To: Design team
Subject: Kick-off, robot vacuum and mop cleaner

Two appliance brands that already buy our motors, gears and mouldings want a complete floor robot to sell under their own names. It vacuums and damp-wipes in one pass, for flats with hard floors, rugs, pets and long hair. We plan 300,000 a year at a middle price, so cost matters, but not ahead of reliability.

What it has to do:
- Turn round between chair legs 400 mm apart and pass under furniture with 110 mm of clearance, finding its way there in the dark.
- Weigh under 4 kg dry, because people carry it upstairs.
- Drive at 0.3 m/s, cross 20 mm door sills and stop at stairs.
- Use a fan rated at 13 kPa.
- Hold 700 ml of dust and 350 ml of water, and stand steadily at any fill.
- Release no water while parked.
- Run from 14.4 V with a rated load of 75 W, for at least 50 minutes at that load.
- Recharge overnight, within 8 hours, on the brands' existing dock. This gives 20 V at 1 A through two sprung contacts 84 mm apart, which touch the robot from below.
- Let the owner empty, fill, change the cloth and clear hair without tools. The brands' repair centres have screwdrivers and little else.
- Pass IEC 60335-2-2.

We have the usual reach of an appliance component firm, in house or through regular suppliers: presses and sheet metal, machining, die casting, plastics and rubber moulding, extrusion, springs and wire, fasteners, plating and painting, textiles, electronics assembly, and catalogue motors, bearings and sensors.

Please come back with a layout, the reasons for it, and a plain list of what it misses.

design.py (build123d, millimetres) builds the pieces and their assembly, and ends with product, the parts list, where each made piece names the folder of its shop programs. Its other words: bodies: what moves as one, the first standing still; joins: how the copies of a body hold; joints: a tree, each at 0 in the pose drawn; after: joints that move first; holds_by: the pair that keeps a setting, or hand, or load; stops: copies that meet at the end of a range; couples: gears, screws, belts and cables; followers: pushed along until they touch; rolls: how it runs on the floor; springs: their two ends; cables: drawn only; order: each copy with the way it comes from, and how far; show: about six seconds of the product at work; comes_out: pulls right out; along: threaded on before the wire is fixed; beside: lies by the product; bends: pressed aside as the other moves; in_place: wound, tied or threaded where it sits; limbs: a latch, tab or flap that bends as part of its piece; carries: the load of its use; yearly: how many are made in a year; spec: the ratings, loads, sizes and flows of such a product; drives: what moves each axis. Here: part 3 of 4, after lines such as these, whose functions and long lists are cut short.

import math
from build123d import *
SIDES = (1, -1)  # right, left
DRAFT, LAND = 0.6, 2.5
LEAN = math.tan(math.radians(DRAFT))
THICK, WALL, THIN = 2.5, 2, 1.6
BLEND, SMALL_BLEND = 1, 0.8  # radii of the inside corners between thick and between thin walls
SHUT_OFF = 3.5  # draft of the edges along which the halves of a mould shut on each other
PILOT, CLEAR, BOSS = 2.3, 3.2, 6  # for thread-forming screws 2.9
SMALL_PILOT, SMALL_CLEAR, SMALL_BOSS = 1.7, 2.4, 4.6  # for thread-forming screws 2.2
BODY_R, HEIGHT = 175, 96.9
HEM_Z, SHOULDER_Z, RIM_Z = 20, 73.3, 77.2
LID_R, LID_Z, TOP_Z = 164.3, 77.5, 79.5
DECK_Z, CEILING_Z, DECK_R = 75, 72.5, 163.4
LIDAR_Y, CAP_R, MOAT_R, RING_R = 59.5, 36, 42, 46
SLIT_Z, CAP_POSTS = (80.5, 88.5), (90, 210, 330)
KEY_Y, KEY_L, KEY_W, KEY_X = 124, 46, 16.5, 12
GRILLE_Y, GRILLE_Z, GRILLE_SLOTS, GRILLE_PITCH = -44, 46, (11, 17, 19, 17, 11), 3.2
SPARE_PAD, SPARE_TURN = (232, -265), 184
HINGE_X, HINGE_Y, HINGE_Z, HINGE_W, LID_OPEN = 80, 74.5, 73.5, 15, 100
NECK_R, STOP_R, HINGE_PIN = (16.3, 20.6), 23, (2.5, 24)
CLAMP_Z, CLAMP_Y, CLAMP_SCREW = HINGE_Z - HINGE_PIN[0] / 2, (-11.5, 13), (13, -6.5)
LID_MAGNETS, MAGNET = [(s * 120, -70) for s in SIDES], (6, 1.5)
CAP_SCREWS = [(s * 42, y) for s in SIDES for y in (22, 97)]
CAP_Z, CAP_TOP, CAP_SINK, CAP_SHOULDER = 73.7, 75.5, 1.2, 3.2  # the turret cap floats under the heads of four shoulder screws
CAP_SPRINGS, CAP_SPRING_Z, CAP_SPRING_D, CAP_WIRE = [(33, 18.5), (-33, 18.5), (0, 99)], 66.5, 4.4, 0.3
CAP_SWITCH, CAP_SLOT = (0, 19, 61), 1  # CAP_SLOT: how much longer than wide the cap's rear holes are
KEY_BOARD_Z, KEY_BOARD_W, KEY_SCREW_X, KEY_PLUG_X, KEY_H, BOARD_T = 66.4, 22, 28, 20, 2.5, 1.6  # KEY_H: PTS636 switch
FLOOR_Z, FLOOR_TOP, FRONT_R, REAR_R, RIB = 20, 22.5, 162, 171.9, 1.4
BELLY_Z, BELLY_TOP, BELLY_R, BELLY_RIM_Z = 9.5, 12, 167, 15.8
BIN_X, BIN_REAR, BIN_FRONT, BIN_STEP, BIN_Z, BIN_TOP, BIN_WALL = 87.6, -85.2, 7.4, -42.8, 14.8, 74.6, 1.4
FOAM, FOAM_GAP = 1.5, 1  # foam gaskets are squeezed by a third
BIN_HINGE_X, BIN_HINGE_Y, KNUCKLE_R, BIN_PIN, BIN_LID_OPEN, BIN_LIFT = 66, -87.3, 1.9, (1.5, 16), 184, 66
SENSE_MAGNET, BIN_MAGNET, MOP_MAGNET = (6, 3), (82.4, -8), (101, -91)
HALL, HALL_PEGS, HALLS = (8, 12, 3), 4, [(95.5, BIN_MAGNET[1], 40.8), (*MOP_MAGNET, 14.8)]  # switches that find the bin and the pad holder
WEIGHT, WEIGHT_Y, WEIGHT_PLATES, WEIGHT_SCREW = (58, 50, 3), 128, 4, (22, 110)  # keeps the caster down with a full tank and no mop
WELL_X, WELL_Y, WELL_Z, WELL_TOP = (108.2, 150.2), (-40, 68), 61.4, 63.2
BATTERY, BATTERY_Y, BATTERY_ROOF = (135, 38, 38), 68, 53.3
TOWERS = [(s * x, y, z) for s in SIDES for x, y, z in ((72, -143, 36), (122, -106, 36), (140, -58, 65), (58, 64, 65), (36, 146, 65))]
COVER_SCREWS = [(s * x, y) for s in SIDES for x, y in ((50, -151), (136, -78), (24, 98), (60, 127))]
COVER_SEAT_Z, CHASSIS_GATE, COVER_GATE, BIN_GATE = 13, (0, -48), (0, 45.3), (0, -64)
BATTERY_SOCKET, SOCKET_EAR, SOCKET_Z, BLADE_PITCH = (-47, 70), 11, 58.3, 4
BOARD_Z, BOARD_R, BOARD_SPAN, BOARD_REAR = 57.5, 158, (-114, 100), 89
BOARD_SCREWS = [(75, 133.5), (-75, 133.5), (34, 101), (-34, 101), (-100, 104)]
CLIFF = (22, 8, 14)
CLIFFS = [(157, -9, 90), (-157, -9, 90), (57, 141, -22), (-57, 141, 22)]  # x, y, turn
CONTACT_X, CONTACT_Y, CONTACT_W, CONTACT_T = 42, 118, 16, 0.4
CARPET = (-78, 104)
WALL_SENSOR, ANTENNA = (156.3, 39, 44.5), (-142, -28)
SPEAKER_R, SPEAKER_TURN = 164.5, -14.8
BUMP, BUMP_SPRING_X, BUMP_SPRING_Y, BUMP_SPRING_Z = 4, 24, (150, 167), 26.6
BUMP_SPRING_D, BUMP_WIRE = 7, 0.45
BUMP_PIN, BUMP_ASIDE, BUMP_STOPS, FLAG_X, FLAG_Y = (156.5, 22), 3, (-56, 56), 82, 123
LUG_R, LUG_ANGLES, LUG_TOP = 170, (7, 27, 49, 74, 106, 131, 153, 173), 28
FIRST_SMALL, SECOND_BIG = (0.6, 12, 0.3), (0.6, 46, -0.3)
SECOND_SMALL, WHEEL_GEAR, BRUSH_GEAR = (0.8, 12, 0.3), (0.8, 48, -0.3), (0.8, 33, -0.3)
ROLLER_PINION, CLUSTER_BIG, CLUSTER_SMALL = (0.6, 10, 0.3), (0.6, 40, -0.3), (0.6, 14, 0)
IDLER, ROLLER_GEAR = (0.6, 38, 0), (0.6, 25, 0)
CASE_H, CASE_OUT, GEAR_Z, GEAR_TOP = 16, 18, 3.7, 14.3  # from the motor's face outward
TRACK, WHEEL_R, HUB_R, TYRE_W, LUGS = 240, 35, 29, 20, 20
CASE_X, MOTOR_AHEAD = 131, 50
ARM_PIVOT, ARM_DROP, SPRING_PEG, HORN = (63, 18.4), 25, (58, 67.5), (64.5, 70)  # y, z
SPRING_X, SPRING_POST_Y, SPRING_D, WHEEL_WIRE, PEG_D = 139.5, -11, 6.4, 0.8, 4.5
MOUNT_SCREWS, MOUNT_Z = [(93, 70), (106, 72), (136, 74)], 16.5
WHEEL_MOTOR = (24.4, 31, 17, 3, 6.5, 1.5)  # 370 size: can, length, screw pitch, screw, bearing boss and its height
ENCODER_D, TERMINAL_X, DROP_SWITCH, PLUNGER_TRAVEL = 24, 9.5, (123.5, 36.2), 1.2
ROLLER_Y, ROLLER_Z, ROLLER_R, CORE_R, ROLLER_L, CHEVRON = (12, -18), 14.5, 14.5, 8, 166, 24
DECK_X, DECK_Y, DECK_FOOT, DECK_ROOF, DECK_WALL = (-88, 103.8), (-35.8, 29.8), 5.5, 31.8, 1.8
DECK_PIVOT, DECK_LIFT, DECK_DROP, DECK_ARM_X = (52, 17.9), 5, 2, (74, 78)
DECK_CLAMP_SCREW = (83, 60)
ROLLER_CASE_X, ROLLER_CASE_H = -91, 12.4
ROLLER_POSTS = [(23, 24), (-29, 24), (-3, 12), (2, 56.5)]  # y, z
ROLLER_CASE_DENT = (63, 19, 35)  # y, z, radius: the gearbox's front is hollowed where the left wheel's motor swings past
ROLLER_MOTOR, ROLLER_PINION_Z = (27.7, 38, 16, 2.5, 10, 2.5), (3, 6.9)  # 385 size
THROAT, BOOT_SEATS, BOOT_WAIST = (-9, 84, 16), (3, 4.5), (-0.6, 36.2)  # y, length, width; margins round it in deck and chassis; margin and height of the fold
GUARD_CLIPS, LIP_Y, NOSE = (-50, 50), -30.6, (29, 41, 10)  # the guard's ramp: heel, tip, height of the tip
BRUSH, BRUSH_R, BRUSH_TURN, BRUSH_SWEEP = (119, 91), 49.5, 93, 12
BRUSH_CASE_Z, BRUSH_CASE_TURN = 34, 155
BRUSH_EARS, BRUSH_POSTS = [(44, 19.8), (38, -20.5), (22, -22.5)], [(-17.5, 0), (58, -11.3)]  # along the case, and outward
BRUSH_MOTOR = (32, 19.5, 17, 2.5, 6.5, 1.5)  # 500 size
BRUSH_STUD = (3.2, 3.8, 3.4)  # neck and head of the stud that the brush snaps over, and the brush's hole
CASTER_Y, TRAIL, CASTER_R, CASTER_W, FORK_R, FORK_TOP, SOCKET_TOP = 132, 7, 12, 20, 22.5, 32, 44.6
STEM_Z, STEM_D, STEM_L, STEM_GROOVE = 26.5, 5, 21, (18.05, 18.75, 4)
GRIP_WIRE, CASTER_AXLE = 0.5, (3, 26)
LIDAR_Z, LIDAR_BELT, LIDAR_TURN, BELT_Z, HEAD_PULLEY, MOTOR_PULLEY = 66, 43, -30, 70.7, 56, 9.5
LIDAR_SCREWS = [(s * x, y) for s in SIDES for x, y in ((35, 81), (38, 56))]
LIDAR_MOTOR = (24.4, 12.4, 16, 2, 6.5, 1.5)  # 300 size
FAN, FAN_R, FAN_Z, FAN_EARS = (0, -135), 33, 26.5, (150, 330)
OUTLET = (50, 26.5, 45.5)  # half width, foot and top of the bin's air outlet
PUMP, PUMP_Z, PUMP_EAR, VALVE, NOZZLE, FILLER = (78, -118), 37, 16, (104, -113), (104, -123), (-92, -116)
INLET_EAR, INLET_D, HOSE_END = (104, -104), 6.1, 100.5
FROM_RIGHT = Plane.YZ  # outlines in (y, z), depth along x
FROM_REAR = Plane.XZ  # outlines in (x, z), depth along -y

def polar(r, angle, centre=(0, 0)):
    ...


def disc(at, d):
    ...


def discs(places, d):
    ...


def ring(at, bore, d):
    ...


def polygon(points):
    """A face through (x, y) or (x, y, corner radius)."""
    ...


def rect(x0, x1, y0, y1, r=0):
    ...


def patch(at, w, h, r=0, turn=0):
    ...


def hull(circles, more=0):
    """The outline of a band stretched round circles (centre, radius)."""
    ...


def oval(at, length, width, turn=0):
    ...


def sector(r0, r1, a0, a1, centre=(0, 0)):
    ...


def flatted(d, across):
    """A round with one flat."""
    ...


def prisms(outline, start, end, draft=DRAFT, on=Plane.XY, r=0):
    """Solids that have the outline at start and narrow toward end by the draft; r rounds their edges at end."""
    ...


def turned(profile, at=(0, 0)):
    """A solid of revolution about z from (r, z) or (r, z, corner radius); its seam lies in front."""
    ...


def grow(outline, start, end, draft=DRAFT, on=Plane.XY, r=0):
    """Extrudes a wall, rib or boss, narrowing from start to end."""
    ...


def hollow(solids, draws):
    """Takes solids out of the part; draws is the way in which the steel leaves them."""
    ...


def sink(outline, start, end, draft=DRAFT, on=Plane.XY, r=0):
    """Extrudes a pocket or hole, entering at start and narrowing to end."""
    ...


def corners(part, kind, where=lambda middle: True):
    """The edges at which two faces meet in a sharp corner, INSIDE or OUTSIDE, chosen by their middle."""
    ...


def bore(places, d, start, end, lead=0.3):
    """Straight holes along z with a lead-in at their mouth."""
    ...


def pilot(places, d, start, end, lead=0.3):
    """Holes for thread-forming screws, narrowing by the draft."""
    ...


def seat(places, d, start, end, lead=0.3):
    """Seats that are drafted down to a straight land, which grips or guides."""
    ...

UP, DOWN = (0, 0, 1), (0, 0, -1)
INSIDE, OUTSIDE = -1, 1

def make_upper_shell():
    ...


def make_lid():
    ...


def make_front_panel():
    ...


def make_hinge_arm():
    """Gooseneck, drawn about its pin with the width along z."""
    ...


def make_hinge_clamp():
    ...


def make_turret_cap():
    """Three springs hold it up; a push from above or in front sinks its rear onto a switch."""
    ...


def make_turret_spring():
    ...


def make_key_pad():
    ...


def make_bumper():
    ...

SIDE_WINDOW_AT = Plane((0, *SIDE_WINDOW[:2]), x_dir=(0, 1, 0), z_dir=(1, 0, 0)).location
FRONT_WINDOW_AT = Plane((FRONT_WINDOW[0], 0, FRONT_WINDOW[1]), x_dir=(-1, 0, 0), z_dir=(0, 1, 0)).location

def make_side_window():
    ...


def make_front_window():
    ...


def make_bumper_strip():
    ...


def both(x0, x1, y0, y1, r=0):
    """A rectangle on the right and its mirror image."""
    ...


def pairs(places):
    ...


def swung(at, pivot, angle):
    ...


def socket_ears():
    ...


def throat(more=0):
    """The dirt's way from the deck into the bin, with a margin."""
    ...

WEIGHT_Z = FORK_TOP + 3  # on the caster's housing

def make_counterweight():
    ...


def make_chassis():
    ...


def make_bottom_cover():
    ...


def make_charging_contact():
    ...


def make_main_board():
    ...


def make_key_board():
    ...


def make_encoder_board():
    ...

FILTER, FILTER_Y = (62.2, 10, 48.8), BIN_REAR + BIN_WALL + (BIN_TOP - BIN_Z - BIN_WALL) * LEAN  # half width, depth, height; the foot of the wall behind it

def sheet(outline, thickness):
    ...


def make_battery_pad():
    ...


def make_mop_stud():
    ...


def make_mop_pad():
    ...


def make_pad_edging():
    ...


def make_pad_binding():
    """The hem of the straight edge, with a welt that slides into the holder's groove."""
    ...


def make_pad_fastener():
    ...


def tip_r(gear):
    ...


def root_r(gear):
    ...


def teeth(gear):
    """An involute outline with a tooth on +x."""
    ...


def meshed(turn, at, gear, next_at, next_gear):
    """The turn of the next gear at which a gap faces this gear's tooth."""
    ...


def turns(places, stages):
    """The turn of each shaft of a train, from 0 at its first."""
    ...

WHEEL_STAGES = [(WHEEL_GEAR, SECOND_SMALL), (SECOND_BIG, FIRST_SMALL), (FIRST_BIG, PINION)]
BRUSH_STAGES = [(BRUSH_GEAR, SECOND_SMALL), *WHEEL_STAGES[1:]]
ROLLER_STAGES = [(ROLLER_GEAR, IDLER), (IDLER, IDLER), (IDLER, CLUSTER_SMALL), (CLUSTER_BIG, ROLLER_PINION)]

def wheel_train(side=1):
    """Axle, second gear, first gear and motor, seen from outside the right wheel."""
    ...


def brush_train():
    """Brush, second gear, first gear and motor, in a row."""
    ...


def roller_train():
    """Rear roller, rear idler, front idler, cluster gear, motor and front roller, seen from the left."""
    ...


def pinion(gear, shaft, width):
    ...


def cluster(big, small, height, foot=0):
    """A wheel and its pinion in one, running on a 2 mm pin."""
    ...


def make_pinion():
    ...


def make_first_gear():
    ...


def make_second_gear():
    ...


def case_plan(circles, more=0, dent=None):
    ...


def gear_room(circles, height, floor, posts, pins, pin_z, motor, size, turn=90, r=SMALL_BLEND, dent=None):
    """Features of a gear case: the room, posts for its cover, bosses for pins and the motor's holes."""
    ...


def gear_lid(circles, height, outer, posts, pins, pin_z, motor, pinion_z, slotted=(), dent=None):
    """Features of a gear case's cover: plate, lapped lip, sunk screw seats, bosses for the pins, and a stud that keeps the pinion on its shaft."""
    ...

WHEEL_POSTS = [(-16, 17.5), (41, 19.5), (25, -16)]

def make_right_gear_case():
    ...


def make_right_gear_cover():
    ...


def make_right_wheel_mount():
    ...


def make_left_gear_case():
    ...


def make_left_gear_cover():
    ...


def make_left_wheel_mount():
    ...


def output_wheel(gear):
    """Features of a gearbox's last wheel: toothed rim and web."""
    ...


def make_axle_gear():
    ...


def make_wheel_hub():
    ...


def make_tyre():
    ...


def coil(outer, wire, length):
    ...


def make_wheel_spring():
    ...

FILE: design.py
def make_bumper_spring():
    return coil(BUMP_SPRING_D, BUMP_WIRE, BUMP_SPRING_Y[1] - BUMP_SPRING_Y[0])


# ---------------------------------------------------------------- caster
def make_caster_fork():
    axle, (d, length) = (-TRAIL, CASTER_R), CASTER_AXLE
    with BuildPart() as fork:
        add(turned([(0, 7.5), (FORK_R - 5, 7.5, 4), (FORK_R - 0.15, 11.5, 4), (FORK_R, 24), (0, 24)]))
        hollow([turned([(0, 9.3), (FORK_R - 5.6, 9.3, 2), (FORK_R - 1.95, 12.4, 2), (FORK_R - 1.8, 24), (0, 24)])], UP)
        pocket = lambda more: hull([((s * 6, y), r + more) for s in SIDES for y, r in ((-TRAIL - 8, 4.5), (-TRAIL + 8, 4.6))])
        add(prisms(pocket(2), 8.5, STEM_Z + WALL)[0] & turned([(0, 8.4), (FORK_R - 5.3, 8.4), (FORK_R - 1, 12), (FORK_R - 1, 24), (FORK_R - 1.1, 30), (0, 30)]))
        grow(disc((0, 0), 9.4), STEM_Z + WALL, FORK_TOP)
        grow(both(11, length / 2 + 1.9, axle[0] - 3.3, axle[0] + 3.3), 9, CASTER_R + 3.3)
        sink(pocket(0) & disc((0, 0), 2 * FORK_R - 4.4), 7, STEM_Z)
        bore([(0, 0)], STEM_D - 0.06, STEM_Z, FORK_TOP)
        # The axle snaps into two seats from below, and is prised out with its roller
        mouth = [(axle[0] + s * half, z) for s in SIDES for half, z in ((1.9, 7), (d / 2 - 0.2, CASTER_R - 1.3), (d / 2 - 0.2, CASTER_R))[::s]]
        for s in SIDES:
            hollow(prisms(disc(axle, d) + polygon(mouth), s * 9, s * (length / 2 + 0.15), 0, FROM_RIGHT), DOWN)
    return fork.part


def make_caster_roller():
    half = CASTER_W / 2
    with BuildPart() as roller:
        add(turned([(0, -half), (CASTER_R - 2.6, -half, 1), (CASTER_R - 0.1, -3.5, 14), (CASTER_R, 0), (CASTER_R - 0.1, 3.5, 14), (CASTER_R - 2.6, half, 1), (0, half)]))
        for s in SIDES:
            hollow([turned([(3.5, s), (CASTER_R - 3.8, s), (CASTER_R - 3.7, s * half), (3.35, s * half)])], (0, 0, s))
            seat([(0, 0)], 3.15, s * half, 0)
    return roller.part


def make_caster_stem():
    """It runs in silicone grease, as does the thrust face of the fork round it."""
    r, (low, high, root) = STEM_D / 2, STEM_GROOVE
    with BuildPart() as stem:
        add(turned([(0, -1.5), (4, -1.5, 0.4), (4, 0), (r, 0), (r, low), (root / 2, low), (root / 2, high), (r, high), (r, STEM_L - 0.4), (r - 0.4, STEM_L), (0, STEM_L)]))
    return stem.part


# ---------------------------------------------------------------- brush deck
def deck_section(inset, foot):
    """The tunnel round the rollers, in (y, z), with its draft."""
    rear, front = DECK_Y[0] + inset, DECK_Y[1] - inset
    roof, bevel, r = DECK_ROOF - inset, 5 - 0.6 * inset, 4.5 - inset
    return polygon([(rear, foot), (front, foot), (front - 0.25, roof - bevel, r), (front - 0.25 - bevel, roof, r), (rear + 0.25 + bevel, roof, r), (rear + 0.25, roof - bevel, r)])


def make_brush_deck():
    (left, right), (rear, front), (pivot_y, pivot_z) = DECK_X, DECK_Y, DECK_PIVOT
    with BuildPart() as deck:
        add(prisms(deck_section(0, pivot_z), left - 1, right + 1, 0, FROM_RIGHT)[0] & prisms(rect(left - 2, right, rear - 2, front + 2), pivot_z, DECK_ROOF)[0])
        grow(rect(left - 1, right, rear, front), pivot_z, DECK_FOOT)
        hollow([prisms(deck_section(DECK_WALL, DECK_FOOT), left, right, 0, FROM_RIGHT)[0] & prisms(rect(left + 1.7, right - DECK_WALL, rear, front), DECK_FOOT, DECK_ROOF)[0]], DOWN)
        fillet(corners(deck.part, INSIDE), SMALL_BLEND)
        sink(throat(BOOT_SEATS[0]), DECK_ROOF, DECK_ROOF - DECK_WALL, 0)
        # Arms with their trunnions, feet that stop on the bottom cover when the rollers leave the floor, ledges for the guard's clips
        grow(both(*DECK_ARM_X, front - 1, pivot_y + 3.5), pivot_z - 1.9, pivot_z + 1.9, 0)
        for s in SIDES:
            grow(disc(DECK_PIVOT, 3.7), s * DECK_ARM_X[1], s * (DECK_ARM_X[1] + 6), 0, FROM_RIGHT)
        grow(both(77.5, 80.5, rear - 3.5, rear + 1), pivot_z, swung((rear - 3.5, BELLY_TOP), DECK_PIVOT, -DECK_DROP)[1])
        grow([rect(x - 6, x + 6, y - 1.3, y + 1.3) for x in GUARD_CLIPS for y in DECK_Y], pivot_z, pivot_z - 2.5, 12)
        sink(rect(rear - 1, front + 1, DECK_FOOT - 1, DECK_ROOF + 1), left - 2, left, 0, FROM_RIGHT)
        sink(discs([(y, ROLLER_Z) for y in ROLLER_Y], 12.6) + discs(ROLLER_POSTS[:3], SMALL_CLEAR), left, left + 2.2, 0, FROM_RIGHT)
        sink(discs(ROLLER_POSTS[:3], 7), right, right - 2.2, 0, FROM_RIGHT)  # for the driver of the gearbox's screws; the roller holder shuts them off from the suction
    return deck.part


def make_deck_clamp():
    """Cradle for a trunnion, drawn about its screw; the same piece on both sides."""
    cradle, pivot_z = DECK_PIVOT[0] - DECK_CLAMP_SCREW[1], DECK_PIVOT[1]
    half = DECK_CLAMP_SCREW[0] - DECK_ARM_X[1] - 0.15
    with BuildPart() as clamp:
        grow(rect(-half, half, cradle - 4, 3.6, 1), 14.2, 16, 0)
        grow([rect(-half, half, cradle + s * 1.95, cradle + s * 3.9) for s in SIDES] + [disc((0, 0), 6)], 16, FLOOR_Z)
        sink(disc((0, 0), SMALL_CLEAR), FLOOR_Z, 14.2, 0)
    return clamp.part


def make_brush_guard():
    (left, right), (rear, front) = DECK_X, DECK_Y
    foot, ledge, (heel, tip, high) = DECK_FOOT - WALL, DECK_PIVOT[1] + 0.05, NOSE
    with BuildPart() as guard:
        # Its nose is a ramp that begins above the belly, so that a sill lifts the deck and the robot over it
        grow(polygon([(rear, DECK_FOOT), (front + 0.15, DECK_FOOT), (front + 0.2, DECK_FOOT + 0.5), (tip, high + WALL), (tip, high), (heel, foot), (rear + 1.5, foot), (rear, foot + 1.1)]), left, right, 0, FROM_RIGHT)
        grow([patch((x, rear), 13, 6.3) for x in GUARD_CLIPS], foot, DECK_FOOT, 0)
        sink(rect(-ROLLER_L / 2 - 2.5, ROLLER_L / 2 + 2.5, LIP_Y, ROLLER_Y[0] + 12, 2), DECK_FOOT, foot, 0)
        grow(rect(92.5, 94.3, -26, 20), DECK_FOOT, 12)  # locks the roller holder
        fillet(corners(guard.part, INSIDE, lambda at: at.X > 92 and LIP_Y < at.Y < heel), SMALL_BLEND)
        grow([rect(93, right - DECK_WALL - 0.2, y - 0.65, y + 0.65) for y in (-22, 16)], DECK_FOOT, 11)  # backs the lock against the tunnel's end
        grow([rect(x0, x1, y - 0.65, y + 0.65) for x0, x1 in ((left + 2.8, -60), (-12, 12), (54, 78)) for y in (rear + 2.6, front - 2.6)], DECK_FOOT, DECK_FOOT + 1.5, 3)
        for y, out, root in ((rear, -1, DECK_FOOT), (front, 1, DECK_FOOT + 0.6)):
            clip = polygon([(y + out * d, z) for d, z in ((0.65, root), (3.15, root), (2.65, ledge + 3), (1.6, ledge + 3), (0.65, ledge + 1.1))])
            ramp = polygon([(y + out * d, z) for d, z in ((-1.2, foot), (1.6, foot), (1.45, ledge - 0.15), (0.65, ledge + 0.65), (-0.3, ledge + 0.65))])  # lets go to a firm pull
            for x in GUARD_CLIPS:
                taper = prisms(patch((x, y), 8.8, 12), foot, ledge + 3, SHUT_OFF)[0]
                add(prisms(clip, x - 5, x + 5, 0, FROM_RIGHT)[0] & taper)
                hollow([prisms(ramp, x - 5, x + 5, 0, FROM_RIGHT)[0] & taper], DOWN)
    return guard.part


def make_guard_lip():
    """Squeegee behind the rollers."""
    return sheet(patch((0, 0), ROLLER_L, DECK_FOOT - 0.5), 1)


ROLLER_MOTOR_TURN = 62


def roller_case_circles():
    rear, rear_idler, front_idler, cluster_at, motor, front = roller_train()
    return [(rear, tip_r(ROLLER_GEAR) + 2.5), (front, tip_r(ROLLER_GEAR) + 2.5), (rear_idler, tip_r(IDLER) + 2.6), (cluster_at, tip_r(CLUSTER_BIG) + 2.6), (motor, 12.8)]


def roller_case_dent():
    y, z, r = ROLLER_CASE_DENT
    return (-y, z), r


def make_roller_gear_case():
    rear, rear_idler, front_idler, cluster_at, motor, front = roller_train()
    posts, feet = [(-y, z) for y, z in ROLLER_POSTS], ROLLER_CASE_X - DECK_X[0]
    with BuildPart() as case:
        grow(case_plan(roller_case_circles(), dent=roller_case_dent()), 0, ROLLER_CASE_H)
        gear_room(roller_case_circles(), ROLLER_CASE_H, 1.8, posts, [rear_idler, front_idler, cluster_at], 4.1, motor, ROLLER_MOTOR, ROLLER_MOTOR_TURN, r=0.5, dent=roller_case_dent())  # a smaller blend, beside the motor's screws
        grow(discs(posts[:3], SMALL_BOSS + 0.4) + discs([rear, front], 17.6), 0, feet, 1)
        pilot(posts[:3], SMALL_PILOT, feet, 0)
        pilot([rear, front], 14, 1.8, feet)
    return case.part


def make_roller_gear_cover():
    rear, rear_idler, front_idler, cluster_at, motor, front = roller_train()
    outer = ROLLER_CASE_H + 1.8
    with BuildPart() as cover:
        gear_lid(roller_case_circles(), ROLLER_CASE_H, outer, [(-y, z) for y, z in ROLLER_POSTS], [front_idler], 11.6, motor, ROLLER_PINION_Z[1], [rear_idler, cluster_at], roller_case_dent())
        grow(discs([rear, front], 9), ROLLER_CASE_H, 12.1, 0)
        bore([rear, front], 5.95, 12.1, outer)
    return cover.part


def make_roller_pinion():
    return pinion(ROLLER_PINION, 2.3, ROLLER_PINION_Z[1] - ROLLER_PINION_Z[0])


def make_cluster_gear():
    return cluster(CLUSTER_BIG, CLUSTER_SMALL, 9, 1.7)


def make_idler_gear():
    with BuildPart() as gear:
        grow(teeth(IDLER), 4.4, 8.6, 0)
        sink(disc((0, 0), 2 * root_r(IDLER) - 3), 8.6, 6.2, 3)
        grow(disc((0, 0), 6.4), 6.2, 9, 1)
        grow(disc((0, 0), 5.2), 4.4, 1.7, 1)
        bore([(0, 0)], 2.15, 1.7, 9, 0.2)
    return gear.part


def make_roller_gear():
    with BuildPart() as gear:
        grow(teeth(ROLLER_GEAR), 6.7, 11.5, 0)
        add(turned([(0, -5), (5.55, -5), (5.86, -4.6), (5.86, 2.4), (6.55, 2.4), (6.6, 6.7), (0, 6.7)]))  # 0.28 of play in its bush, since PA6 swells in damp air
        grow(disc((0, 0), 3.88), 11.5, 14, 0)
        sink(patch((0, 0), 5.9, 5.9), -5, 2)  # square socket
        sink(patch((0, 0), 6.9, 6.9), -5, -4.2, 35)
        sink(disc((0, 0), 5.4), 2, 8.5)
        sink(disc((0, 0), 1.6), 14, 8.5, 0)
    return gear.part


CORE_BORE, BLADES, BLADE_GATE = (12.6, 11.6), range(45, 360, 90), 12.6


def make_roller_core():
    half = ROLLER_L / 2
    with BuildPart() as core:
        grow(disc((0, 0), 2 * CORE_R), -half, half, 0, FROM_RIGHT)
        for s in SIDES:
            sink(flatted(*CORE_BORE), s * half, s, 0.55, FROM_RIGHT)
    return core.part


def roller_plug():
    """Features of a plug: flatted spigot, and the flange that keeps hair out."""
    grow(flatted(CORE_BORE[0] + 0.05, CORE_BORE[1] + 0.05), 0, -8, 0.55)
    grow(disc((0, 0), 2 * CORE_R + 1.4), 0, 2, 1)
    sink(disc((0, 0), 7.6), -8, 0, 1)


def make_drive_plug():
    with BuildPart() as plug:
        roller_plug()
        grow(patch((0, 0), 5.7, 5.7, 1.1), 2, 8.5)
        chamfer(plug.faces().sort_by(Axis.Z)[-1].edges(), 0.8)
        sink(disc((0, 0), 2.6), 0, 7, 1)
    return plug.part


def make_bearing_plug():
    with BuildPart() as plug:
        roller_plug()
        add(turned([(0, 2), (2.7, 2), (2.7, 3), (1.98, 3), (1.98, 6.4), (1.6, 7), (0, 7)]))  # slips out of its bearing by hand
        sink(disc((0, 0), 1.5), 0, 7, 0)
    return plug.part


def chevron(section, hand=1):
    """A row along x in a V, whose ends lead and work the dirt to the middle; hand is the way in which its roller turns."""
    half = Solid.extrude_linear_with_rotation(Plane.YZ * section, (0, 0, 0), (ROLLER_L / 2, 0, 0), -hand * CHEVRON)
    return [half, half.mirror(Plane.YZ)]


def make_roller_blades():
    with BuildPart() as sleeve:
        grow(ring((0, 0), 2 * CORE_R, 2 * CORE_R + 2.4), -ROLLER_L / 2, ROLLER_L / 2, 0, FROM_RIGHT)
        for a in BLADES:
            add(chevron(patch(polar((CORE_R + 0.6 + ROLLER_R) / 2, a + CHEVRON / 2), ROLLER_R - CORE_R - 0.6, 1.4, turn=a + CHEVRON / 2)))
        grow(disc((0, 0), 2.4), CORE_R + 0.5, BLADE_GATE, 2)  # the sprue's stub
    return sleeve.part


def make_bristle_row():
    with BuildPart() as row:
        add(chevron(sector(CORE_R, ROLLER_R, -9, 9), -1))
    return row.part


HOLDER_X = ROLLER_L / 2 + 2.5


def make_roller_holder():
    cups = [(y, ROLLER_Z) for y in ROLLER_Y]
    with BuildPart() as holder:
        grow(deck_section(DECK_WALL + 0.15, DECK_FOOT + 0.05), 0, WALL, 0)
        grow(discs(cups, 12.6), WALL, 6.9)
        seat(cups, 8.94, 0, 4.5)
        sink(discs(cups, 6.6), 4.5, 5.3, 2)
    return holder.part


# ---------------------------------------------------------------- side brush; its gearbox, with z down from the motor's face
def brush_case_circles():
    brush, second, first, motor = brush_train()
    return [(brush, tip_r(BRUSH_GEAR) + 2.6), (second, tip_r(SECOND_BIG) + 2.7), (motor, 13.6)]


def make_brush_gear_case():
    brush, second, first, motor = brush_train()
    with BuildPart() as case:
        grow(hull(brush_case_circles()), 0, CASE_H)
        gear_room(brush_case_circles(), CASE_H, WALL, BRUSH_POSTS, [second, first], GEAR_Z - 0.1, motor, BRUSH_MOTOR)
        grow(disc(brush, 9.2), WALL, GEAR_Z - 0.6, 2)
        bore([brush], 5.95, GEAR_Z - 0.6, 0)
    return case.part


def make_brush_gear_cover():
    brush, second, first, motor = brush_train()
    with BuildPart() as cover:
        grow([hull([(e, 3.3), ((e[0], 0.6 * e[1]), 5)]) for e in BRUSH_EARS], CASE_H, CASE_OUT, 1)
        gear_lid(brush_case_circles(), CASE_H, CASE_OUT, BRUSH_POSTS, [second, first], GEAR_TOP + 0.1, motor, 8.2)
        grow(discs(BRUSH_EARS, 6.2), CASE_H, BRUSH_CASE_Z - FLOOR_Z, 1)
        grow(disc(brush, 11.6), CASE_H, GEAR_TOP + 0.6, 1)
        grow(disc(brush, 11.6), CASE_OUT, 20, 1)
        seat([brush], 7.94, GEAR_TOP + 0.6, 20)
        sink(discs(BRUSH_EARS, CLEAR + 0.1), CASE_OUT, BRUSH_CASE_Z - FLOOR_Z)
    return cover.part


def make_brush_gear():
    with BuildPart() as gear:
        output_wheel(BRUSH_GEAR)
        add(turned([(0, 0.2), (1.75, 0.2), (1.94, 0.5), (1.94, GEAR_Z), (3.4, GEAR_Z), (3.55, 6), (3.45, GEAR_TOP), (2.96, GEAR_TOP), (2.85, 25.1), (2.55, 25.5), (0, 25.5)]))
        sink(rect(1.9, 4, -4, 4), 25.5, 20.3)
        pilot([(0, 0)], SMALL_PILOT, 25.5, 12)
        sink(disc((0, 0), 1.9), 0.2, 12)
    return gear.part


ARM_OFFSET = BRUSH_R * math.sin(math.radians(BRUSH_SWEEP))
ARM_TURNS = [BRUSH_TURN - BRUSH_SWEEP + k * 120 for k in range(3)]


def make_brush_tuft():
    tip = math.sqrt(BRUSH_R**2 - ARM_OFFSET**2)
    with BuildPart() as tuft:
        loft([Plane.YZ.offset(x) * patch((ARM_OFFSET, z), width, high, 0.8) for x, z, width, high in ((22, 5.8, 3.4, 2), (27, 5.4, 3.4, 2), (tip, 1.5, 11, 3))], ruled=True)
        add([p for k in (-1, 0, 1) for p in prisms(polygon([(31, ARM_OFFSET + k * 1.1), (tip + 1, ARM_OFFSET + k * 2.8 - 0.25), (tip + 1, ARM_OFFSET + k * 2.8 + 0.25)]), 0, 8, 0)], mode=Mode.SUBTRACT)
    return tuft.part


def make_side_brush():
    socket = BRUSH_CASE_Z - 25.5
    with BuildPart() as brush:
        add(turned([(0, 7), (14, 7), (13.6, 9), (9.3, 9), (9.1, 15.4), (0, 15.4)]))
        hollow([turned([(0, 13.6), (5, 13.6), (5.1, 9), (7.6, 9), (7.7, 15.4), (0, 15.4)])], UP)
        arm = prisms(polygon([(3, 7), (12, 6.2), (22, 3.7), (27, 3.3), (27, 7.5), (22, 7.9), (12, 9), (3, 9)]), -ARM_OFFSET - 2.9, -ARM_OFFSET + 2.9, 0, FROM_REAR)[0]
        add([Rot(0, 0, a) * arm for a in ARM_TURNS])
        sink(Rot(0, 0, BRUSH_CASE_TURN) * flatted(5.84, 4.9), 13.6, socket)
        sink(disc((0, 0), BRUSH_STUD[2]), socket, 7, 0)  # stretches over the stud's head
        tuft = make_brush_tuft()
        add([Rot(0, 0, a) * tuft for a in ARM_TURNS], mode=Mode.SUBTRACT)
    return brush.part


# ---------------------------------------------------------------- bought parts
def lathe(profile):
    with BuildPart() as part:
        add(turned(profile))
    return part.part


def screw(d, length, head, high, point):
    """Pan head with a cross recess."""
    with BuildPart() as part:
        add(turned([(0, -length), (d / 2 - point * 0.5, -length), (d / 2, point - length), (d / 2, 0), (head / 2, 0), (head / 2, 0.55 * high), (0.33 * head, high), (0, high)]))
        sink(patch((0, 0), 0.52 * head, 0.14 * head) + patch((0, 0), 0.14 * head, 0.52 * head), high, 0.35 * high, 0)
    return part.part


def tapping(d, length):
    """ISO 7049 thread-forming screw."""
    return screw(d, length, *{2.2: (4.2, 1.83), 2.9: (5.5, 2.41)}[d], 0.8 * d)


def machine_screw(d, length):
    """ISO 7045."""
    return screw(d, length, *{2: (4, 1.6), 2.5: (5, 2.1), 3: (5.6, 2.4)}[d], 0.12 * d)


def dowel(d, length):
    """ISO 2338."""
    return lathe([(0, 0), (0.4 * d, 0), (d / 2, 0.1 * d), (d / 2, length - 0.1 * d), (0.4 * d, length), (0, length)])


def bearing(bore_d, shoulder, outside, width):
    """Inner and outer ring."""
    return sheet(ring((0, 0), bore_d, shoulder), width), sheet(ring((0, 0), shoulder + 0.1, outside), width)


def bush(bore_d, length):
    """A flanged plain bearing with a 1 mm wall; the flange lies under z = 0."""
    r = bore_d / 2
    return lathe([(r, -0.5), (r + 2, -0.5), (r + 2, 0), (r + 1, 0), (r + 1, length - 0.2), (r + 0.8, length), (r, length)])


def make_grip_ring():
    """A split ring of round wire, which closes into the stem's groove as it passes the socket."""
    with BuildPart() as grip:
        revolve(Plane.XZ * disc((STEM_D / 2 + 0.05, 0), GRIP_WIRE), Axis.Z, 320)
    return grip.part

def make_bin_pin():
    """A hinge pin whose knurled end bites into the bin's outer ear."""
    r, length = BIN_PIN[0] / 2, BIN_PIN[1]
    return lathe([(0, 0), (r - 0.2, 0), (r, 0.3), (r, length - 3), (r + 0.05, length - 2.7), (r + 0.05, length), (0, length)])


def make_turret_screw():
    """A thread-forming screw 2.2 x 6 under a shoulder, whose face is z = 0."""
    r, neck = CAP_SHOULDER / 2, CAP_TOP - CEILING_Z
    with BuildPart() as part:
        add(turned([(0, -6), (0.6, -6), (1.1, -5), (1.1, 0), (r, 0), (r, neck), (2.8, neck), (2.8, neck + 0.9), (2, neck + 1.5), (0, neck + 1.5)]))
        sink(patch((0, 0), 2.4, 0.6) + patch((0, 0), 0.6, 2.4), neck + 1.5, neck + 0.3, 0)
    return part.part


def make_brush_stud():
    """A thread-forming screw 2.2 x 6 under a neck, whose face is z = 0; the side brush snaps over its head."""
    neck, head = BRUSH_STUD[0] / 2, BRUSH_STUD[1] / 2
    with BuildPart() as part:
        add(turned([(0, -6), (0.6, -6), (1.1, -5), (1.1, 0), (neck, 0), (neck, 1.4), (head, 1.95), (head, 2.15), (1.3, 2.85), (0, 2.85)]))
        sink(patch((0, 0), 2.2, 0.6) + patch((0, 0), 0.6, 2.2), 2.85, 1.85, 0)
    return part.part


def motor_holes(size):
    return [(0, s * size[2] / 2) for s in SIDES]


def motor_can(size, shaft):
    """A brushed motor's can under z = 0, with its pilot, two tapped holes and two terminals."""
    d, length, pitch, thread, boss, high = size
    with BuildPart() as can:
        add(turned([(shaft / 2 + 0.04, -length), (d / 2, -length, 0.6), (d / 2, 0, 0.8), (boss / 2, 0), (boss / 2, high), (shaft / 2 + 0.04, high)]))
        sink(discs(motor_holes(size), thread), 0, -4, 0)
        grow(discs(pairs([(TERMINAL_X, 0)]), 1.2), -length, -length - 2.6, 0)
    return can.part


def motor_shaft(d, tail, flat, tip):
    with BuildPart() as shaft:
        grow(disc((0, 0), d), tail, flat, 0)
        grow(flatted(d, d - 0.46), flat, tip, 0)
    return shaft.part


def motor_threads(size):
    return [{"male": False, "d": size[3], "pitch": {2: 0.4, 2.5: 0.45, 3: 0.5}[size[3]], "from": [x, y, 0], "to": [x, y, -4]} for x, y in motor_holes(size)]


LIDAR_MOTOR_AT = polar(LIDAR_BELT, LIDAR_TURN)


def make_lidar_base():
    ears = [(x, y - LIDAR_Y) for x, y in LIDAR_SCREWS]
    with BuildPart() as base:
        grow(hull([((0, 0), 30), (LIDAR_MOTOR_AT, 13)]) + [hull([(e, 3.6), ((0.6 * e[0], 0.6 * e[1]), 7)]) for e in ears], 0, WALL, 0)
        grow(disc((0, 0), 42), 0, -7, 0)  # bearing housing, coils and board
        sink(disc((0, 0), 25.1), WALL, -5, 0)
        sink(discs(ears, CLEAR) + [disc(LIDAR_MOTOR_AT, 11)] + discs([polar(s * LIDAR_MOTOR[2] / 2, LIDAR_TURN + 90, LIDAR_MOTOR_AT) for s in SIDES], 2.2), WALL, 0, 0)
    return base.part


def pulley(pitch_d, z):
    """Profile of a rim grooved for the 1.5 mm belt."""
    rim, root = pitch_d / 2 + 0.5, pitch_d / 2 - 0.75
    return [(rim, z - 1.5), (rim, z - 0.8), (root, z - 0.8), (root, z + 0.8), (rim, z + 0.8), (rim, z + 1.5)]


def make_lidar_head():
    top = HEIGHT - 3.6 - LIDAR_Z
    with BuildPart() as head:
        add(turned([(0, -4.9), (12.5, -4.9), (12.5, BELT_Z - LIDAR_Z - 1.5), *pulley(HEAD_PULLEY, BELT_Z - LIDAR_Z), (31.5, 8.5), (31.5, top, 1.5), (0, top)]))
        sink(discs([(x, sum(SLIT_Z) / 2 - LIDAR_Z) for x in (-11, 9)], 7), -35, -24, 0, FROM_REAR)  # laser and lens
    return head.part


def make_lidar_pulley():
    z = BELT_Z - LIDAR_Z
    return lathe([(0, -12), (1, -12), (1, z - 1.5), *pulley(MOTOR_PULLEY, z), (0, z + 1.5)])


def make_lidar_belt():
    path = hull([((0, 0), HEAD_PULLEY / 2), (LIDAR_MOTOR_AT, MOTOR_PULLEY / 2)]).outer_wire()
    with BuildPart() as belt:
        sweep(Plane(path @ 0, z_dir=path % 0) * disc((0, 0), 1.5), path)
    return belt.part


def make_fan_housing():
    outlet = lambda inset: Rot(0, 0, -20) * rect(-30 - inset, 0, -FAN_R + inset + 0.1, -14 - inset)
    with BuildPart() as fan:
        add(turned([(0, 0), (FAN_R, 0, 2), (FAN_R, 16.8, 3), (17, 16.8), (16, 23.5), (0, 23.5)]))
        grow(outlet(0), 0, 14, 0)
        grow([hull([(polar(FAN_R + 5, a), 3.8), (polar(FAN_R - 4, a), 6)]) for a in FAN_EARS], 0, WALL, 0)
        grow(patch((0, 0), 30, 22, 3), 23.5, 25.1, 0)  # its driver board
        grow(patch((11, 0), 6, 10), 25.1, 27, 0)
        sink(disc((0, 0), 2 * FAN_R - 3), 1.5, 14.5, 0)
        sink(outlet(1.5), 1.5, 12.5, 0)
        sink([disc((0, 0), 26), *discs([polar(FAN_R + 5, a) for a in FAN_EARS], CLEAR)], 0, WALL, 0)
        sink(disc((0, 0), 3.08), 14.5, 23, 0)
    return fan.part


def make_fan_impeller():
    with BuildPart() as impeller:
        add(turned([(0, 7), (2, 7), (6, 12.4), (27, 12.4), (27, 13.9), (1.5, 13.9), (1.5, 22.9), (0, 22.9)]))
        grow([sector(19.5, 20.5, a + 5, a + 82, polar(13.5, a + 120)) for a in range(0, 360, 40)], 12.4, 3.2, 0)
        grow(ring((0, 0), 26, 54), 2.2, 3.2, 0)
        add(prisms(ring((0, 0), 54, 80), 0, 15, 0), mode=Mode.SUBTRACT)
    return impeller.part


def make_pump():
    ports = [(port[1] - PUMP[1], PUMP_Z - FLOOR_TOP) for port in (VALVE, NOZZLE)]
    with BuildPart() as pump:
        grow(rect(-12, 12, 0, 20.8, 3), -8, 8, 0, FROM_RIGHT)
        grow(disc((0, 11.5), 18), -8, -30, 0, FROM_RIGHT)
        grow(oval((0, 0), 2 * PUMP_EAR + 8, 8, 90), 0, WALL, 0)
        grow(discs(ports, 3.4), 8, 14, 0, FROM_RIGHT)
        sink(discs(ports, 1.8), 14, 2, 0, FROM_RIGHT)
        sink(hull([(p, 0.9) for p in ports]), 0.5, 2.5, 0, FROM_RIGHT)
        sink(discs([(0, s * PUMP_EAR) for s in SIDES], CLEAR), WALL, 0, 0)
    return pump.part


def make_suction_hose():
    """Silicone hose 3.2 x 4.8, straight from the water inlet to the pump."""
    with BuildPart() as tube:
        grow(ring((VALVE[1], PUMP_Z), 3.2, 4.8), PUMP[0] + 8.2, HOSE_END, 0, FROM_RIGHT)
    return tube.part


def make_drip_hose():
    """The same hose, bent down from the pump to the nozzle's spigot."""
    with BuildPart() as tube:
        with BuildLine() as path:
            FilletPolyline((PUMP[0] + 8.2, NOZZLE[1], PUMP_Z), (*NOZZLE, PUMP_Z), (*NOZZLE, FLOOR_TOP + 0.2), radius=7.5)
        sweep(Plane(path.line @ 0, z_dir=path.line % 0) * ring((0, 0), 3.2, 4.8), path.line)
    return tube.part


def make_tank_valve():
    with BuildPart() as valve:
        add(turned([(2.08, 0), (5, 0), (5, 0.7), (3.75, 0.7), (3.75, 2.7), (5, 2.7), (5, 9.8), (0, 9.8), (0, 6), (2.08, 6)]))
        sink(patch((0, 4.9), 2.4, 2.2), -6, 6, 0, FROM_RIGHT)
    return valve.part


def o_ring(bore_d, cord):
    with BuildPart() as seal:
        Torus((bore_d + cord) / 2, cord / 2)
    return seal.part


def make_filter():
    """A pleated panel in its frame, standing on z = 0 with its back at y = 0."""
    half, depth, high = FILTER
    folds = [(-half + 1.5 + k * (2 * half - 3) / 40, 1 + k % 2 * (depth - 2.6)) for k in range(41)]
    with BuildPart() as panel:
        grow(rect(-half, half, 0, high) - rect(-half + 2, half - 2, 2, high - 2), 0, -depth, 0, FROM_REAR)
        chamfer([e for e in panel.edges() if abs(e.center().X) > half - 0.1 or e.center().Z < 0.1], 0.6)  # clears the blends in the bin
        grow(polygon(folds + [(x, y + 1.2) for x, y in folds[::-1]]), 1.5, high - 1.5, 0)
    return panel.part


def make_battery():
    length, width, high = BATTERY
    with BuildPart() as pack:
        grow(rect(-width / 2, width / 2, 0, high, 9.5), -length / 2, length / 2, 0, FROM_RIGHT)
        grow([patch((BATTERY_SOCKET[0], BATTERY_SOCKET[1] - BATTERY_Y + k * BLADE_PITCH), 5, 0.8) for k in (-1, 0, 1)], high, high + 6, 0)
    return pack.part


def make_battery_socket():
    """It stands in the bay's roof, so that the pack plugs in from below; z = 0 is the underside of its ears."""
    mouth = BELLY_TOP + BATTERY[2] + 0.3 - SOCKET_Z
    with BuildPart() as socket:
        grow(patch((0, 0), 8, 14, 1), mouth, 2.7, 0)
        grow(oval((0, 0), 2 * SOCKET_EAR + 5, 5, 90), 0, 1.5, 0)
        sink([patch((0, k * BLADE_PITCH), 6.4, 0.8) for k in (-1, 0, 1)], mouth, mouth + 6.5, 0)
        sink(discs([(0, s * SOCKET_EAR) for s in SIDES], SMALL_CLEAR), 1.5, 0, 0)
    return socket.part


def make_cliff_sensor():
    length, width, high = CLIFF
    with BuildPart() as sensor:
        grow(patch((0, 0), length + 2.6, width), 0, FLOOR_Z - BELLY_TOP, 0)
        grow(patch((0, 0), length, width), 0, high, 0)
        grow(patch((0, 0), length - 3, width - 2, 1.9), 0, -1.4, 0)
        sink(patch((0, 0), 1, width), -1.4, -0.6, 0)  # parts emitter and receiver
        # A sprung hook at each end snaps over the chassis' floor
        end, ledge = length / 2, FLOOR_TOP - BELLY_TOP + 0.05
        sink(both(end - 2, end + 2, -2.2, 2.2), high, 1, 0)
        for s in SIDES:
            hook = [(end - 1, 1), (end, 1), (end, ledge), (end + 0.7, ledge), (end + 0.7, ledge + 0.4), (end - 0.2, high - 0.5), (end - 1, high - 0.5)]
            grow(polygon([(s * x, z) for x, z in hook]), -1.5, 1.5, 0, FROM_REAR)
    return sensor.part


def make_hall_switch():
    width, length, high = HALL
    return sheet(patch((0, 0), width, length, 0.5) - discs([(0, s * HALL_PEGS) for s in SIDES], 2), high)


def make_wall_sensor():
    with BuildPart() as sensor:
        grow(patch((0, 0), 7, 18, 1), 0, 10, 0)
        sink(discs([(0, s * 4) for s in SIDES], 2), 0, 3.5, 0)
        sink(disc((0, 0), SMALL_CLEAR), 10, 0, 0)
        sink(discs([(s * 4.5, 6) for s in SIDES], 5), 3.5, 2.5, 0, FROM_RIGHT)
    return sensor.part


def make_carpet_sensor():
    return lathe([(0, -1.5), (6.3, -1.5), (6.3, 0), (8.25, 0), (8.25, 7), (7.7, 8), (4.8, 8), (4.8, 11), (0, 11)])


def make_speaker():
    return lathe([(0, 0), (6, 0), (6, 2), (10, 3), (10, 5), (8.8, 5), (3, 3.6), (0, 4.2)])


def make_microswitch():
    with BuildPart() as switch:
        grow(patch((0, 0), 12.8, 6), 0, 5.8, 0)
        sink([rect(-1.05, 1.05, -3, 0), rect(-1.65, 1.65, -0.8 - PLUNGER_TRAVEL, 0.05)], 2.75, 5.25, 0)
        sink(discs(pairs([(3.25, 0.8)]), 2), 5.8, 0, 0)
    return switch.part


def make_plunger():
    """Drawn released."""
    with BuildPart() as plunger:
        grow(Pos(0, -PLUNGER_TRAVEL) * (rect(-1, 1, -4, 0) + rect(-1.6, 1.6, -0.8, 0)), 2.8, 5.2, 0)
    return plunger.part


def make_antenna():
    return sheet(patch((0, 0), 8, 24, 1), 0.3)


def make_bumper_switch():
    with BuildPart() as switch:
        grow(rect(-8.85, 8.85, 0, 10) - rect(-4, 4, 2.5, 12), -3, 3, 0, FROM_REAR)
    return switch.part


# ---------------------------------------------------------------- places
def facing(origin, way, across=None):
    """A place whose z points along way."""
    return Plane(origin, x_dir=across, z_dir=way).location


def shaft(frame, at, turn=0, z=0):
    return frame * Pos(at[0], at[1], z) * Rot(0, 0, turn)


def spot(frame, at, z=0):
    return [round(v, 3) for v in shaft(frame, at, 0, z).position]


FLIP = Rot(180, 0, 0)
WHEEL_FRAMES = [facing((s * CASE_X, 0, WHEEL_R), (s, 0, 0), (0, s, 0)) for s in SIDES]
BRUSH_FRAME = facing((*BRUSH, BRUSH_CASE_Z), DOWN, (*polar(1, BRUSH_CASE_TURN), 0))
ROLLER_FRAME = facing((ROLLER_CASE_X, 0, 0), (-1, 0, 0), (0, -1, 0))
LIDAR_FRAME = Pos(0, LIDAR_Y, LIDAR_Z)
LIDAR_DRIVE = shaft(LIDAR_FRAME, LIDAR_MOTOR_AT, LIDAR_TURN)
TRAINS = [(frame, wheel_train(s), WHEEL_STAGES) for frame, s in zip(WHEEL_FRAMES, SIDES)] + [(BRUSH_FRAME, brush_train(), BRUSH_STAGES)]
OUTPUTS, SECONDS, FIRSTS, ROTORS = zip(*[[shaft(frame, at, turn) for at, turn in zip(places, turns(places, stages))] for frame, places, stages in TRAINS])
MOTORS = [shaft(frame, places[-1]) for frame, places, stages in TRAINS]
ROLLER_TURNS = turns(roller_train(), ROLLER_STAGES)
ROLLER_TURNS.append(meshed(ROLLER_TURNS[2], roller_train()[2], IDLER, roller_train()[5], ROLLER_GEAR) % 14.4)
REAR_ROLLER, REAR_IDLER, FRONT_IDLER, CLUSTER, ROLLER_ROTOR, FRONT_ROLLER = [shaft(ROLLER_FRAME, at, turn) for at, turn in zip(roller_train(), ROLLER_TURNS)]
ROLLER_MOTOR_AT = shaft(ROLLER_FRAME, roller_train()[4], ROLLER_MOTOR_TURN - 90)
CORES = [place * Pos(0, 0, ROLLER_CASE_X) * Plane.YZ.location.inverse() for place in (FRONT_ROLLER, REAR_ROLLER)]
HINGES = [facing((s * HINGE_X, HINGE_Y, HINGE_Z), (1, 0, 0), (0, 1, 0)) for s in SIDES]
PADS = [Location(), Pos(*SPARE_PAD) * Rot(0, 0, SPARE_TURN)]

if __name__ == "__main__":
    long_screw, short_screw, fan_screw = tapping(2.9, 9.5), tapping(2.2, 6.5), tapping(2.9, 13)
    clamp_screw, turret_screw, wheel_motor_screw, motor_screw = tapping(2.2, 13), make_turret_screw(), machine_screw(3, 5), machine_screw(2.5, 5)
    gear_pin, roller_pin, pivot_pin, hinge_pin = dowel(2, 16), dowel(2, 12), dowel(3, 32), dowel(*HINGE_PIN)
    axle_inner, axle_outer = bearing(8, 10.6, 16, 5)
    stub_inner, stub_outer = bearing(5, 6.9, 11, 5)
    roller_inner, roller_outer = bearing(4, 5.6, 9, 4)
    wheel_motor, wheel_rotor, magnet = motor_can(WHEEL_MOTOR, 2), motor_shaft(2, -37, 3, 8.2), sheet(ring((0, 0), 2.04, 10), 2.5)
    pinion_gear, first_gear, second_gear, axle_gear = make_pinion(), make_first_gear(), make_second_gear(), make_axle_gear()
    hub, tyre, encoder, wheel_spring, microswitch = make_wheel_hub(), make_tyre(), make_encoder_board(), make_wheel_spring(), make_microswitch()
    idler, roller_gear, core, drive_plug, bearing_plug = make_idler_gear(), make_roller_gear(), make_roller_core(), make_drive_plug(), make_bearing_plug()
    bristles, deck_clamp, tuft, hinge_arm, hinge_clamp = make_bristle_row(), make_deck_clamp(), make_brush_tuft(), make_hinge_arm(), make_hinge_clamp()
    bumper_spring, bumper_switch, cliff, contact = make_bumper_spring(), make_bumper_switch(), make_cliff_sensor(), make_charging_contact()
    battery_pad, stud, pad, binding, fastener = make_battery_pad(), make_mop_stud(), make_mop_pad(), make_pad_binding(), make_pad_fastener()
    lidar_motor_screw, plunger, small_bush, socket_bush = machine_screw(2, 4), make_plunger(), bush(4, 2), bush(12, 4.5)
    turret_spring, weight, weight_screw, hall, edging = make_turret_spring(), make_counterweight(), tapping(2.9, 19), make_hall_switch(), make_pad_edging()
    bin_pin, sense_magnet = make_bin_pin(), sheet(disc((0, 0), SENSE_MAGNET[0]), SENSE_MAGNET[1])
    cap_switch_at = Pos(*CAP_SWITCH) * Rot(-90, 0, 0) * Pos(0, 0, -2.9)
    outlet_z, lid_magnet = sum(OUTLET[1:]) / 2, sheet(disc((0, 0), MAGNET[0]), MAGNET[1])
    filter_at = Pos(0, FILTER_Y + FOAM_GAP, BIN_Z + BIN_WALL + 0.02) * Rot(DRAFT, 0, 0)
    switches = [Pos(x, y, WELL_TOP) * Rot(0, 0, 180) for x, y in pairs([DROP_SWITCH])]
    assembly = Compound(children=[
        Location() * make_chassis(),  # Chassis-1
        Location() * make_bottom_cover(),  # Bottom cover-1
        *[Pos(x, y, COVER_SEAT_Z) * FLIP * long_screw for x, y in COVER_SCREWS],  # Cover screw
        Location() * make_upper_shell(),  # Upper shell-1
        *[Pos(x, y, z - WALL) * FLIP * long_screw for x, y, z in TOWERS],  # Shell screw
        Location() * make_front_panel(),  # Front panel-1
        Location() * make_lid(),  # Lid-1
        *[place * hinge_arm for place in HINGES],  # Hinge arm
        *[place * Pos(0, 0, -HINGE_PIN[1] / 2) * hinge_pin for place in HINGES],  # Hinge pin
        *[Pos(x, y, z) * lid_magnet for z in (LID_Z - MAGNET[1], LID_Z - 2 * MAGNET[1] - 0.1) for x, y in LID_MAGNETS],  # Lid magnet
        *[Pos(s * HINGE_X, HINGE_Y, CLAMP_Z) * hinge_clamp for s in SIDES],  # Hinge clamp
        *[Pos(s * HINGE_X + t * CLAMP_SCREW[0], HINGE_Y + CLAMP_SCREW[1], CLAMP_Z + 1.8) * short_screw for s in SIDES for t in SIDES],  # Hinge screw
        Pos(0, LIDAR_Y) * make_turret_cap(),  # Turret cap-1
        *[Pos(x, y, CEILING_Z) * turret_screw for x, y in CAP_SCREWS],  # Turret screw
        *[Pos(x, y, CAP_SPRING_Z) * turret_spring for x, y in CAP_SPRINGS],  # Turret spring
        cap_switch_at * microswitch,  # Turret switch-1
        cap_switch_at * plunger,  # Turret plunger-1
        *[Pos(0, 0, WEIGHT_Z + k * WEIGHT[2]) * weight for k in range(WEIGHT_PLATES)],  # Counterweight
        *[Pos(x, y, WEIGHT_Z + WEIGHT_PLATES * WEIGHT[2]) * weight_screw for x, y in pairs([WEIGHT_SCREW])],  # Weight screw
        *[Pos(*at) * hall for at in HALLS],  # Hall switch
        Pos(0, KEY_Y) * make_key_pad(),  # Key pad-1
        Pos(0, KEY_Y, KEY_BOARD_Z) * make_key_board(),  # Key board-1
        *[Pos(s * KEY_SCREW_X, KEY_Y, KEY_BOARD_Z) * FLIP * short_screw for s in SIDES],  # Key board screw
        Location() * make_bumper(),  # Bumper-1
        Location() * make_bumper_strip(),  # Bumper strip-1
        *[Pos(*polar(LUG_R, a), HEM_Z - WALL) * FLIP * short_screw for a in LUG_ANGLES],  # Strip screw
        SIDE_WINDOW_AT * make_side_window(),  # Side window-1
        FRONT_WINDOW_AT * make_front_window(),  # Front window-1
        *[facing((s * BUMP_SPRING_X, BUMP_SPRING_Y[0], BUMP_SPRING_Z), (0, 1, 0)) * bumper_spring for s in SIDES],  # Bumper spring
        *[Pos(s * FLAG_X, FLAG_Y, BOARD_Z + BOARD_T) * bumper_switch for s in SIDES],  # Bumper switch
        Pos(0, 0, BOARD_Z) * make_main_board(),  # Main board-1
        *[Pos(x, y, BOARD_Z + BOARD_T) * long_screw for x, y in BOARD_SCREWS],  # Board screw
        Pos(0, BATTERY_Y, BELLY_TOP) * make_battery(),  # Battery-1
        *[Pos(s * 22, BATTERY_Y, BELLY_TOP + BATTERY[2]) * battery_pad for s in SIDES],  # Battery pad
        Pos(*BATTERY_SOCKET, SOCKET_Z) * make_battery_socket(),  # Battery socket-1
        *[Pos(x, y, SOCKET_Z + 1.5) * short_screw for x, y in socket_ears()],  # Socket screw
        *[Pos(s * CONTACT_X, CONTACT_Y, BELLY_TOP) * contact for s in SIDES],  # Charging contact
        *[Pos(x, y, BELLY_TOP) * Rot(0, 0, turn) * cliff for x, y, turn in CLIFFS],  # Cliff sensor
        Pos(*CARPET, BELLY_TOP) * make_carpet_sensor(),  # Carpet sensor-1
        Pos(*WALL_SENSOR) * make_wall_sensor(),  # Wall sensor-1
        Pos(*WALL_SENSOR) * Pos(0, 0, 10) * tapping(2.2, 16),  # Sensor screw-1
        Pos(*ANTENNA, WELL_TOP) * make_antenna(),  # Antenna-1
        facing((*polar(SPEAKER_R - (GRILLE_Z - FLOOR_TOP) * LEAN, SPEAKER_TURN), GRILLE_Z), (*polar(1, SPEAKER_TURN), LEAN)) * make_speaker(),  # Speaker-1
        LIDAR_FRAME * make_lidar_base(),  # Lidar base-1
        LIDAR_FRAME * make_lidar_head(),  # Lidar head-1
        LIDAR_DRIVE * motor_can(LIDAR_MOTOR, 2),  # Lidar motor-1
        *[shaft(LIDAR_DRIVE, at, 0, WALL) * lidar_motor_screw for at in motor_holes(LIDAR_MOTOR)],  # Lidar motor screw
        LIDAR_DRIVE * make_lidar_pulley(),  # Lidar pulley-1
        Pos(0, LIDAR_Y, BELT_Z) * make_lidar_belt(),  # Lidar belt-1
        *[Pos(x, y, LIDAR_Z + WALL) * long_screw for x, y in LIDAR_SCREWS],  # Lidar screw
        WHEEL_FRAMES[0] * make_right_gear_case(),  # Right gear case-1
        WHEEL_FRAMES[1] * make_left_gear_case(),  # Left gear case-1
        WHEEL_FRAMES[0] * make_right_gear_cover(),  # Right gear cover-1
        WHEEL_FRAMES[1] * make_left_gear_cover(),  # Left gear cover-1
        *[shaft(frame, (s * x, y), 0, CASE_H) * short_screw for frame, s in zip(WHEEL_FRAMES, SIDES) for x, y in WHEEL_POSTS],  # Wheel case screw
        Location() * make_right_wheel_mount(),  # Right wheel mount-1
        Location() * make_left_wheel_mount(),  # Left wheel mount-1
        *[Pos(x, y, MOUNT_Z) * FLIP * long_screw for x, y in pairs(MOUNT_SCREWS)],  # Mount screw
        *[facing((s * (CASE_X - 20.5), *ARM_PIVOT), (s, 0, 0)) * pivot_pin for s in SIDES],  # Pivot pin
        *[place * wheel_motor for place in MOTORS[:2]],  # Wheel motor
        *[place * wheel_rotor for place in ROTORS[:2]],  # Wheel motor rotor
        *[shaft(place, at, 0, WALL) * wheel_motor_screw for place in MOTORS[:2] for at in motor_holes(WHEEL_MOTOR)],  # Wheel motor screw
        *[place * Pos(0, 0, -WHEEL_MOTOR[1]) * FLIP * encoder for place in MOTORS[:2]],  # Encoder board
        *[place * Pos(0, 0, -37) * magnet for place in ROTORS[:2]],  # Encoder magnet
        *[place * Pos(0, 0, 3) * pinion_gear for place in ROTORS],  # Pinion
        *[place * Pos(0, 0, GEAR_Z) * first_gear for place in FIRSTS],  # First gear
        *[place * Pos(0, 0, GEAR_TOP) * FLIP * second_gear for place in SECONDS],  # Second gear
        *[place * Pos(0, 0, 1) * gear_pin for two in zip(FIRSTS, SECONDS) for place in two],  # Gear pin
        *[place * axle_gear for place in OUTPUTS[:2]],  # Axle gear
        *[place * Pos(0, 0, -3) * axle_inner for place in OUTPUTS[:2]],  # Axle bearing inner ring
        *[place * Pos(0, 0, -3) * axle_outer for place in OUTPUTS[:2]],  # Axle bearing outer ring
        *[place * Pos(0, 0, 10.5) * stub_inner for place in OUTPUTS[:2]],  # Stub bearing inner ring
        *[place * Pos(0, 0, 10.5) * stub_outer for place in OUTPUTS[:2]],  # Stub bearing outer ring
        *[place * hub for place in OUTPUTS[:2]],  # Wheel hub
        *[place * tyre for place in OUTPUTS[:2]],  # Tyre
        *[place * Pos(0, 0, -17) * FLIP * long_screw for place in OUTPUTS[:2]],  # Wheel screw
        *[facing((s * SPRING_X, SPRING_POST_Y - PEG_D / 2, SPRING_PEG[1]), (0, 1, 0)) * wheel_spring for s in SIDES],  # Wheel spring
        *[place * microswitch for place in switches],  # Drop switch
        *[place * plunger for place in switches],  # Drop plunger
        Pos(0, CASTER_Y) * make_caster_fork(),  # Caster fork-1
        Pos(0, CASTER_Y, STEM_Z) * make_caster_stem(),  # Caster stem-1
        Pos(0, CASTER_Y, SOCKET_TOP + GRIP_WIRE / 2) * make_grip_ring(),  # Grip ring-1
        facing((0, CASTER_Y - TRAIL, CASTER_R), (1, 0, 0)) * make_caster_roller(),  # Caster roller-1
        facing((-CASTER_AXLE[1] / 2, CASTER_Y - TRAIL, CASTER_R), (1, 0, 0)) * dowel(*CASTER_AXLE),  # Caster axle-1
        Location() * make_brush_deck(),  # Brush deck-1
        *[Pos(x, y) * deck_clamp for x, y in pairs([DECK_CLAMP_SCREW])],  # Deck clamp
        *[Pos(x, y, 14.2) * FLIP * clamp_screw for x, y in pairs([DECK_CLAMP_SCREW])],  # Deck clamp screw
        ROLLER_FRAME * make_roller_gear_case(),  # Roller gear case-1
        ROLLER_FRAME * make_roller_gear_cover(),  # Roller gear cover-1
        *[shaft(ROLLER_FRAME, (-y, z), 0, ROLLER_CASE_H) * short_screw for y, z in ROLLER_POSTS],  # Roller case screw
        *[facing((DECK_X[0] + 1.7 + (z - DECK_FOOT) * LEAN, y, z), (1, 0, 0)) * short_screw for y, z in ROLLER_POSTS[:3]],  # Deck screw
        ROLLER_MOTOR_AT * motor_can(ROLLER_MOTOR, 2.3),  # Roller motor-1
        ROLLER_ROTOR * motor_shaft(2.3, -39, *ROLLER_PINION_Z),  # Roller motor rotor-1
        *[shaft(ROLLER_MOTOR_AT, at, 0, 1.8) * motor_screw for at in motor_holes(ROLLER_MOTOR)],  # Roller motor screw
        ROLLER_ROTOR * Pos(0, 0, ROLLER_PINION_Z[0]) * make_roller_pinion(),  # Roller pinion-1
        CLUSTER * Pos(0, 0, 2.5) * make_cluster_gear(),  # Cluster gear-1
        *[place * Pos(0, 0, 2.5) * idler for place in (FRONT_IDLER, REAR_IDLER)],  # Idler gear
        *[place * Pos(0, 0, 1) * roller_pin for place in (FRONT_IDLER, REAR_IDLER, CLUSTER)],  # Idler pin
        *[place * roller_gear for place in (FRONT_ROLLER, REAR_ROLLER)],  # Roller gear
        *[place * Pos(0, 0, 1.8) * FLIP * socket_bush for place in (FRONT_ROLLER, REAR_ROLLER)],  # Socket bush
        *[place * Pos(0, 0, 12.1) * small_bush for place in (FRONT_ROLLER, REAR_ROLLER)],  # Roller bush
        *[place * core for place in CORES],  # Roller core
        *[place * Pos(0, 0, ROLLER_CASE_X + ROLLER_L / 2) * drive_plug for place in (FRONT_ROLLER, REAR_ROLLER)],  # Drive plug
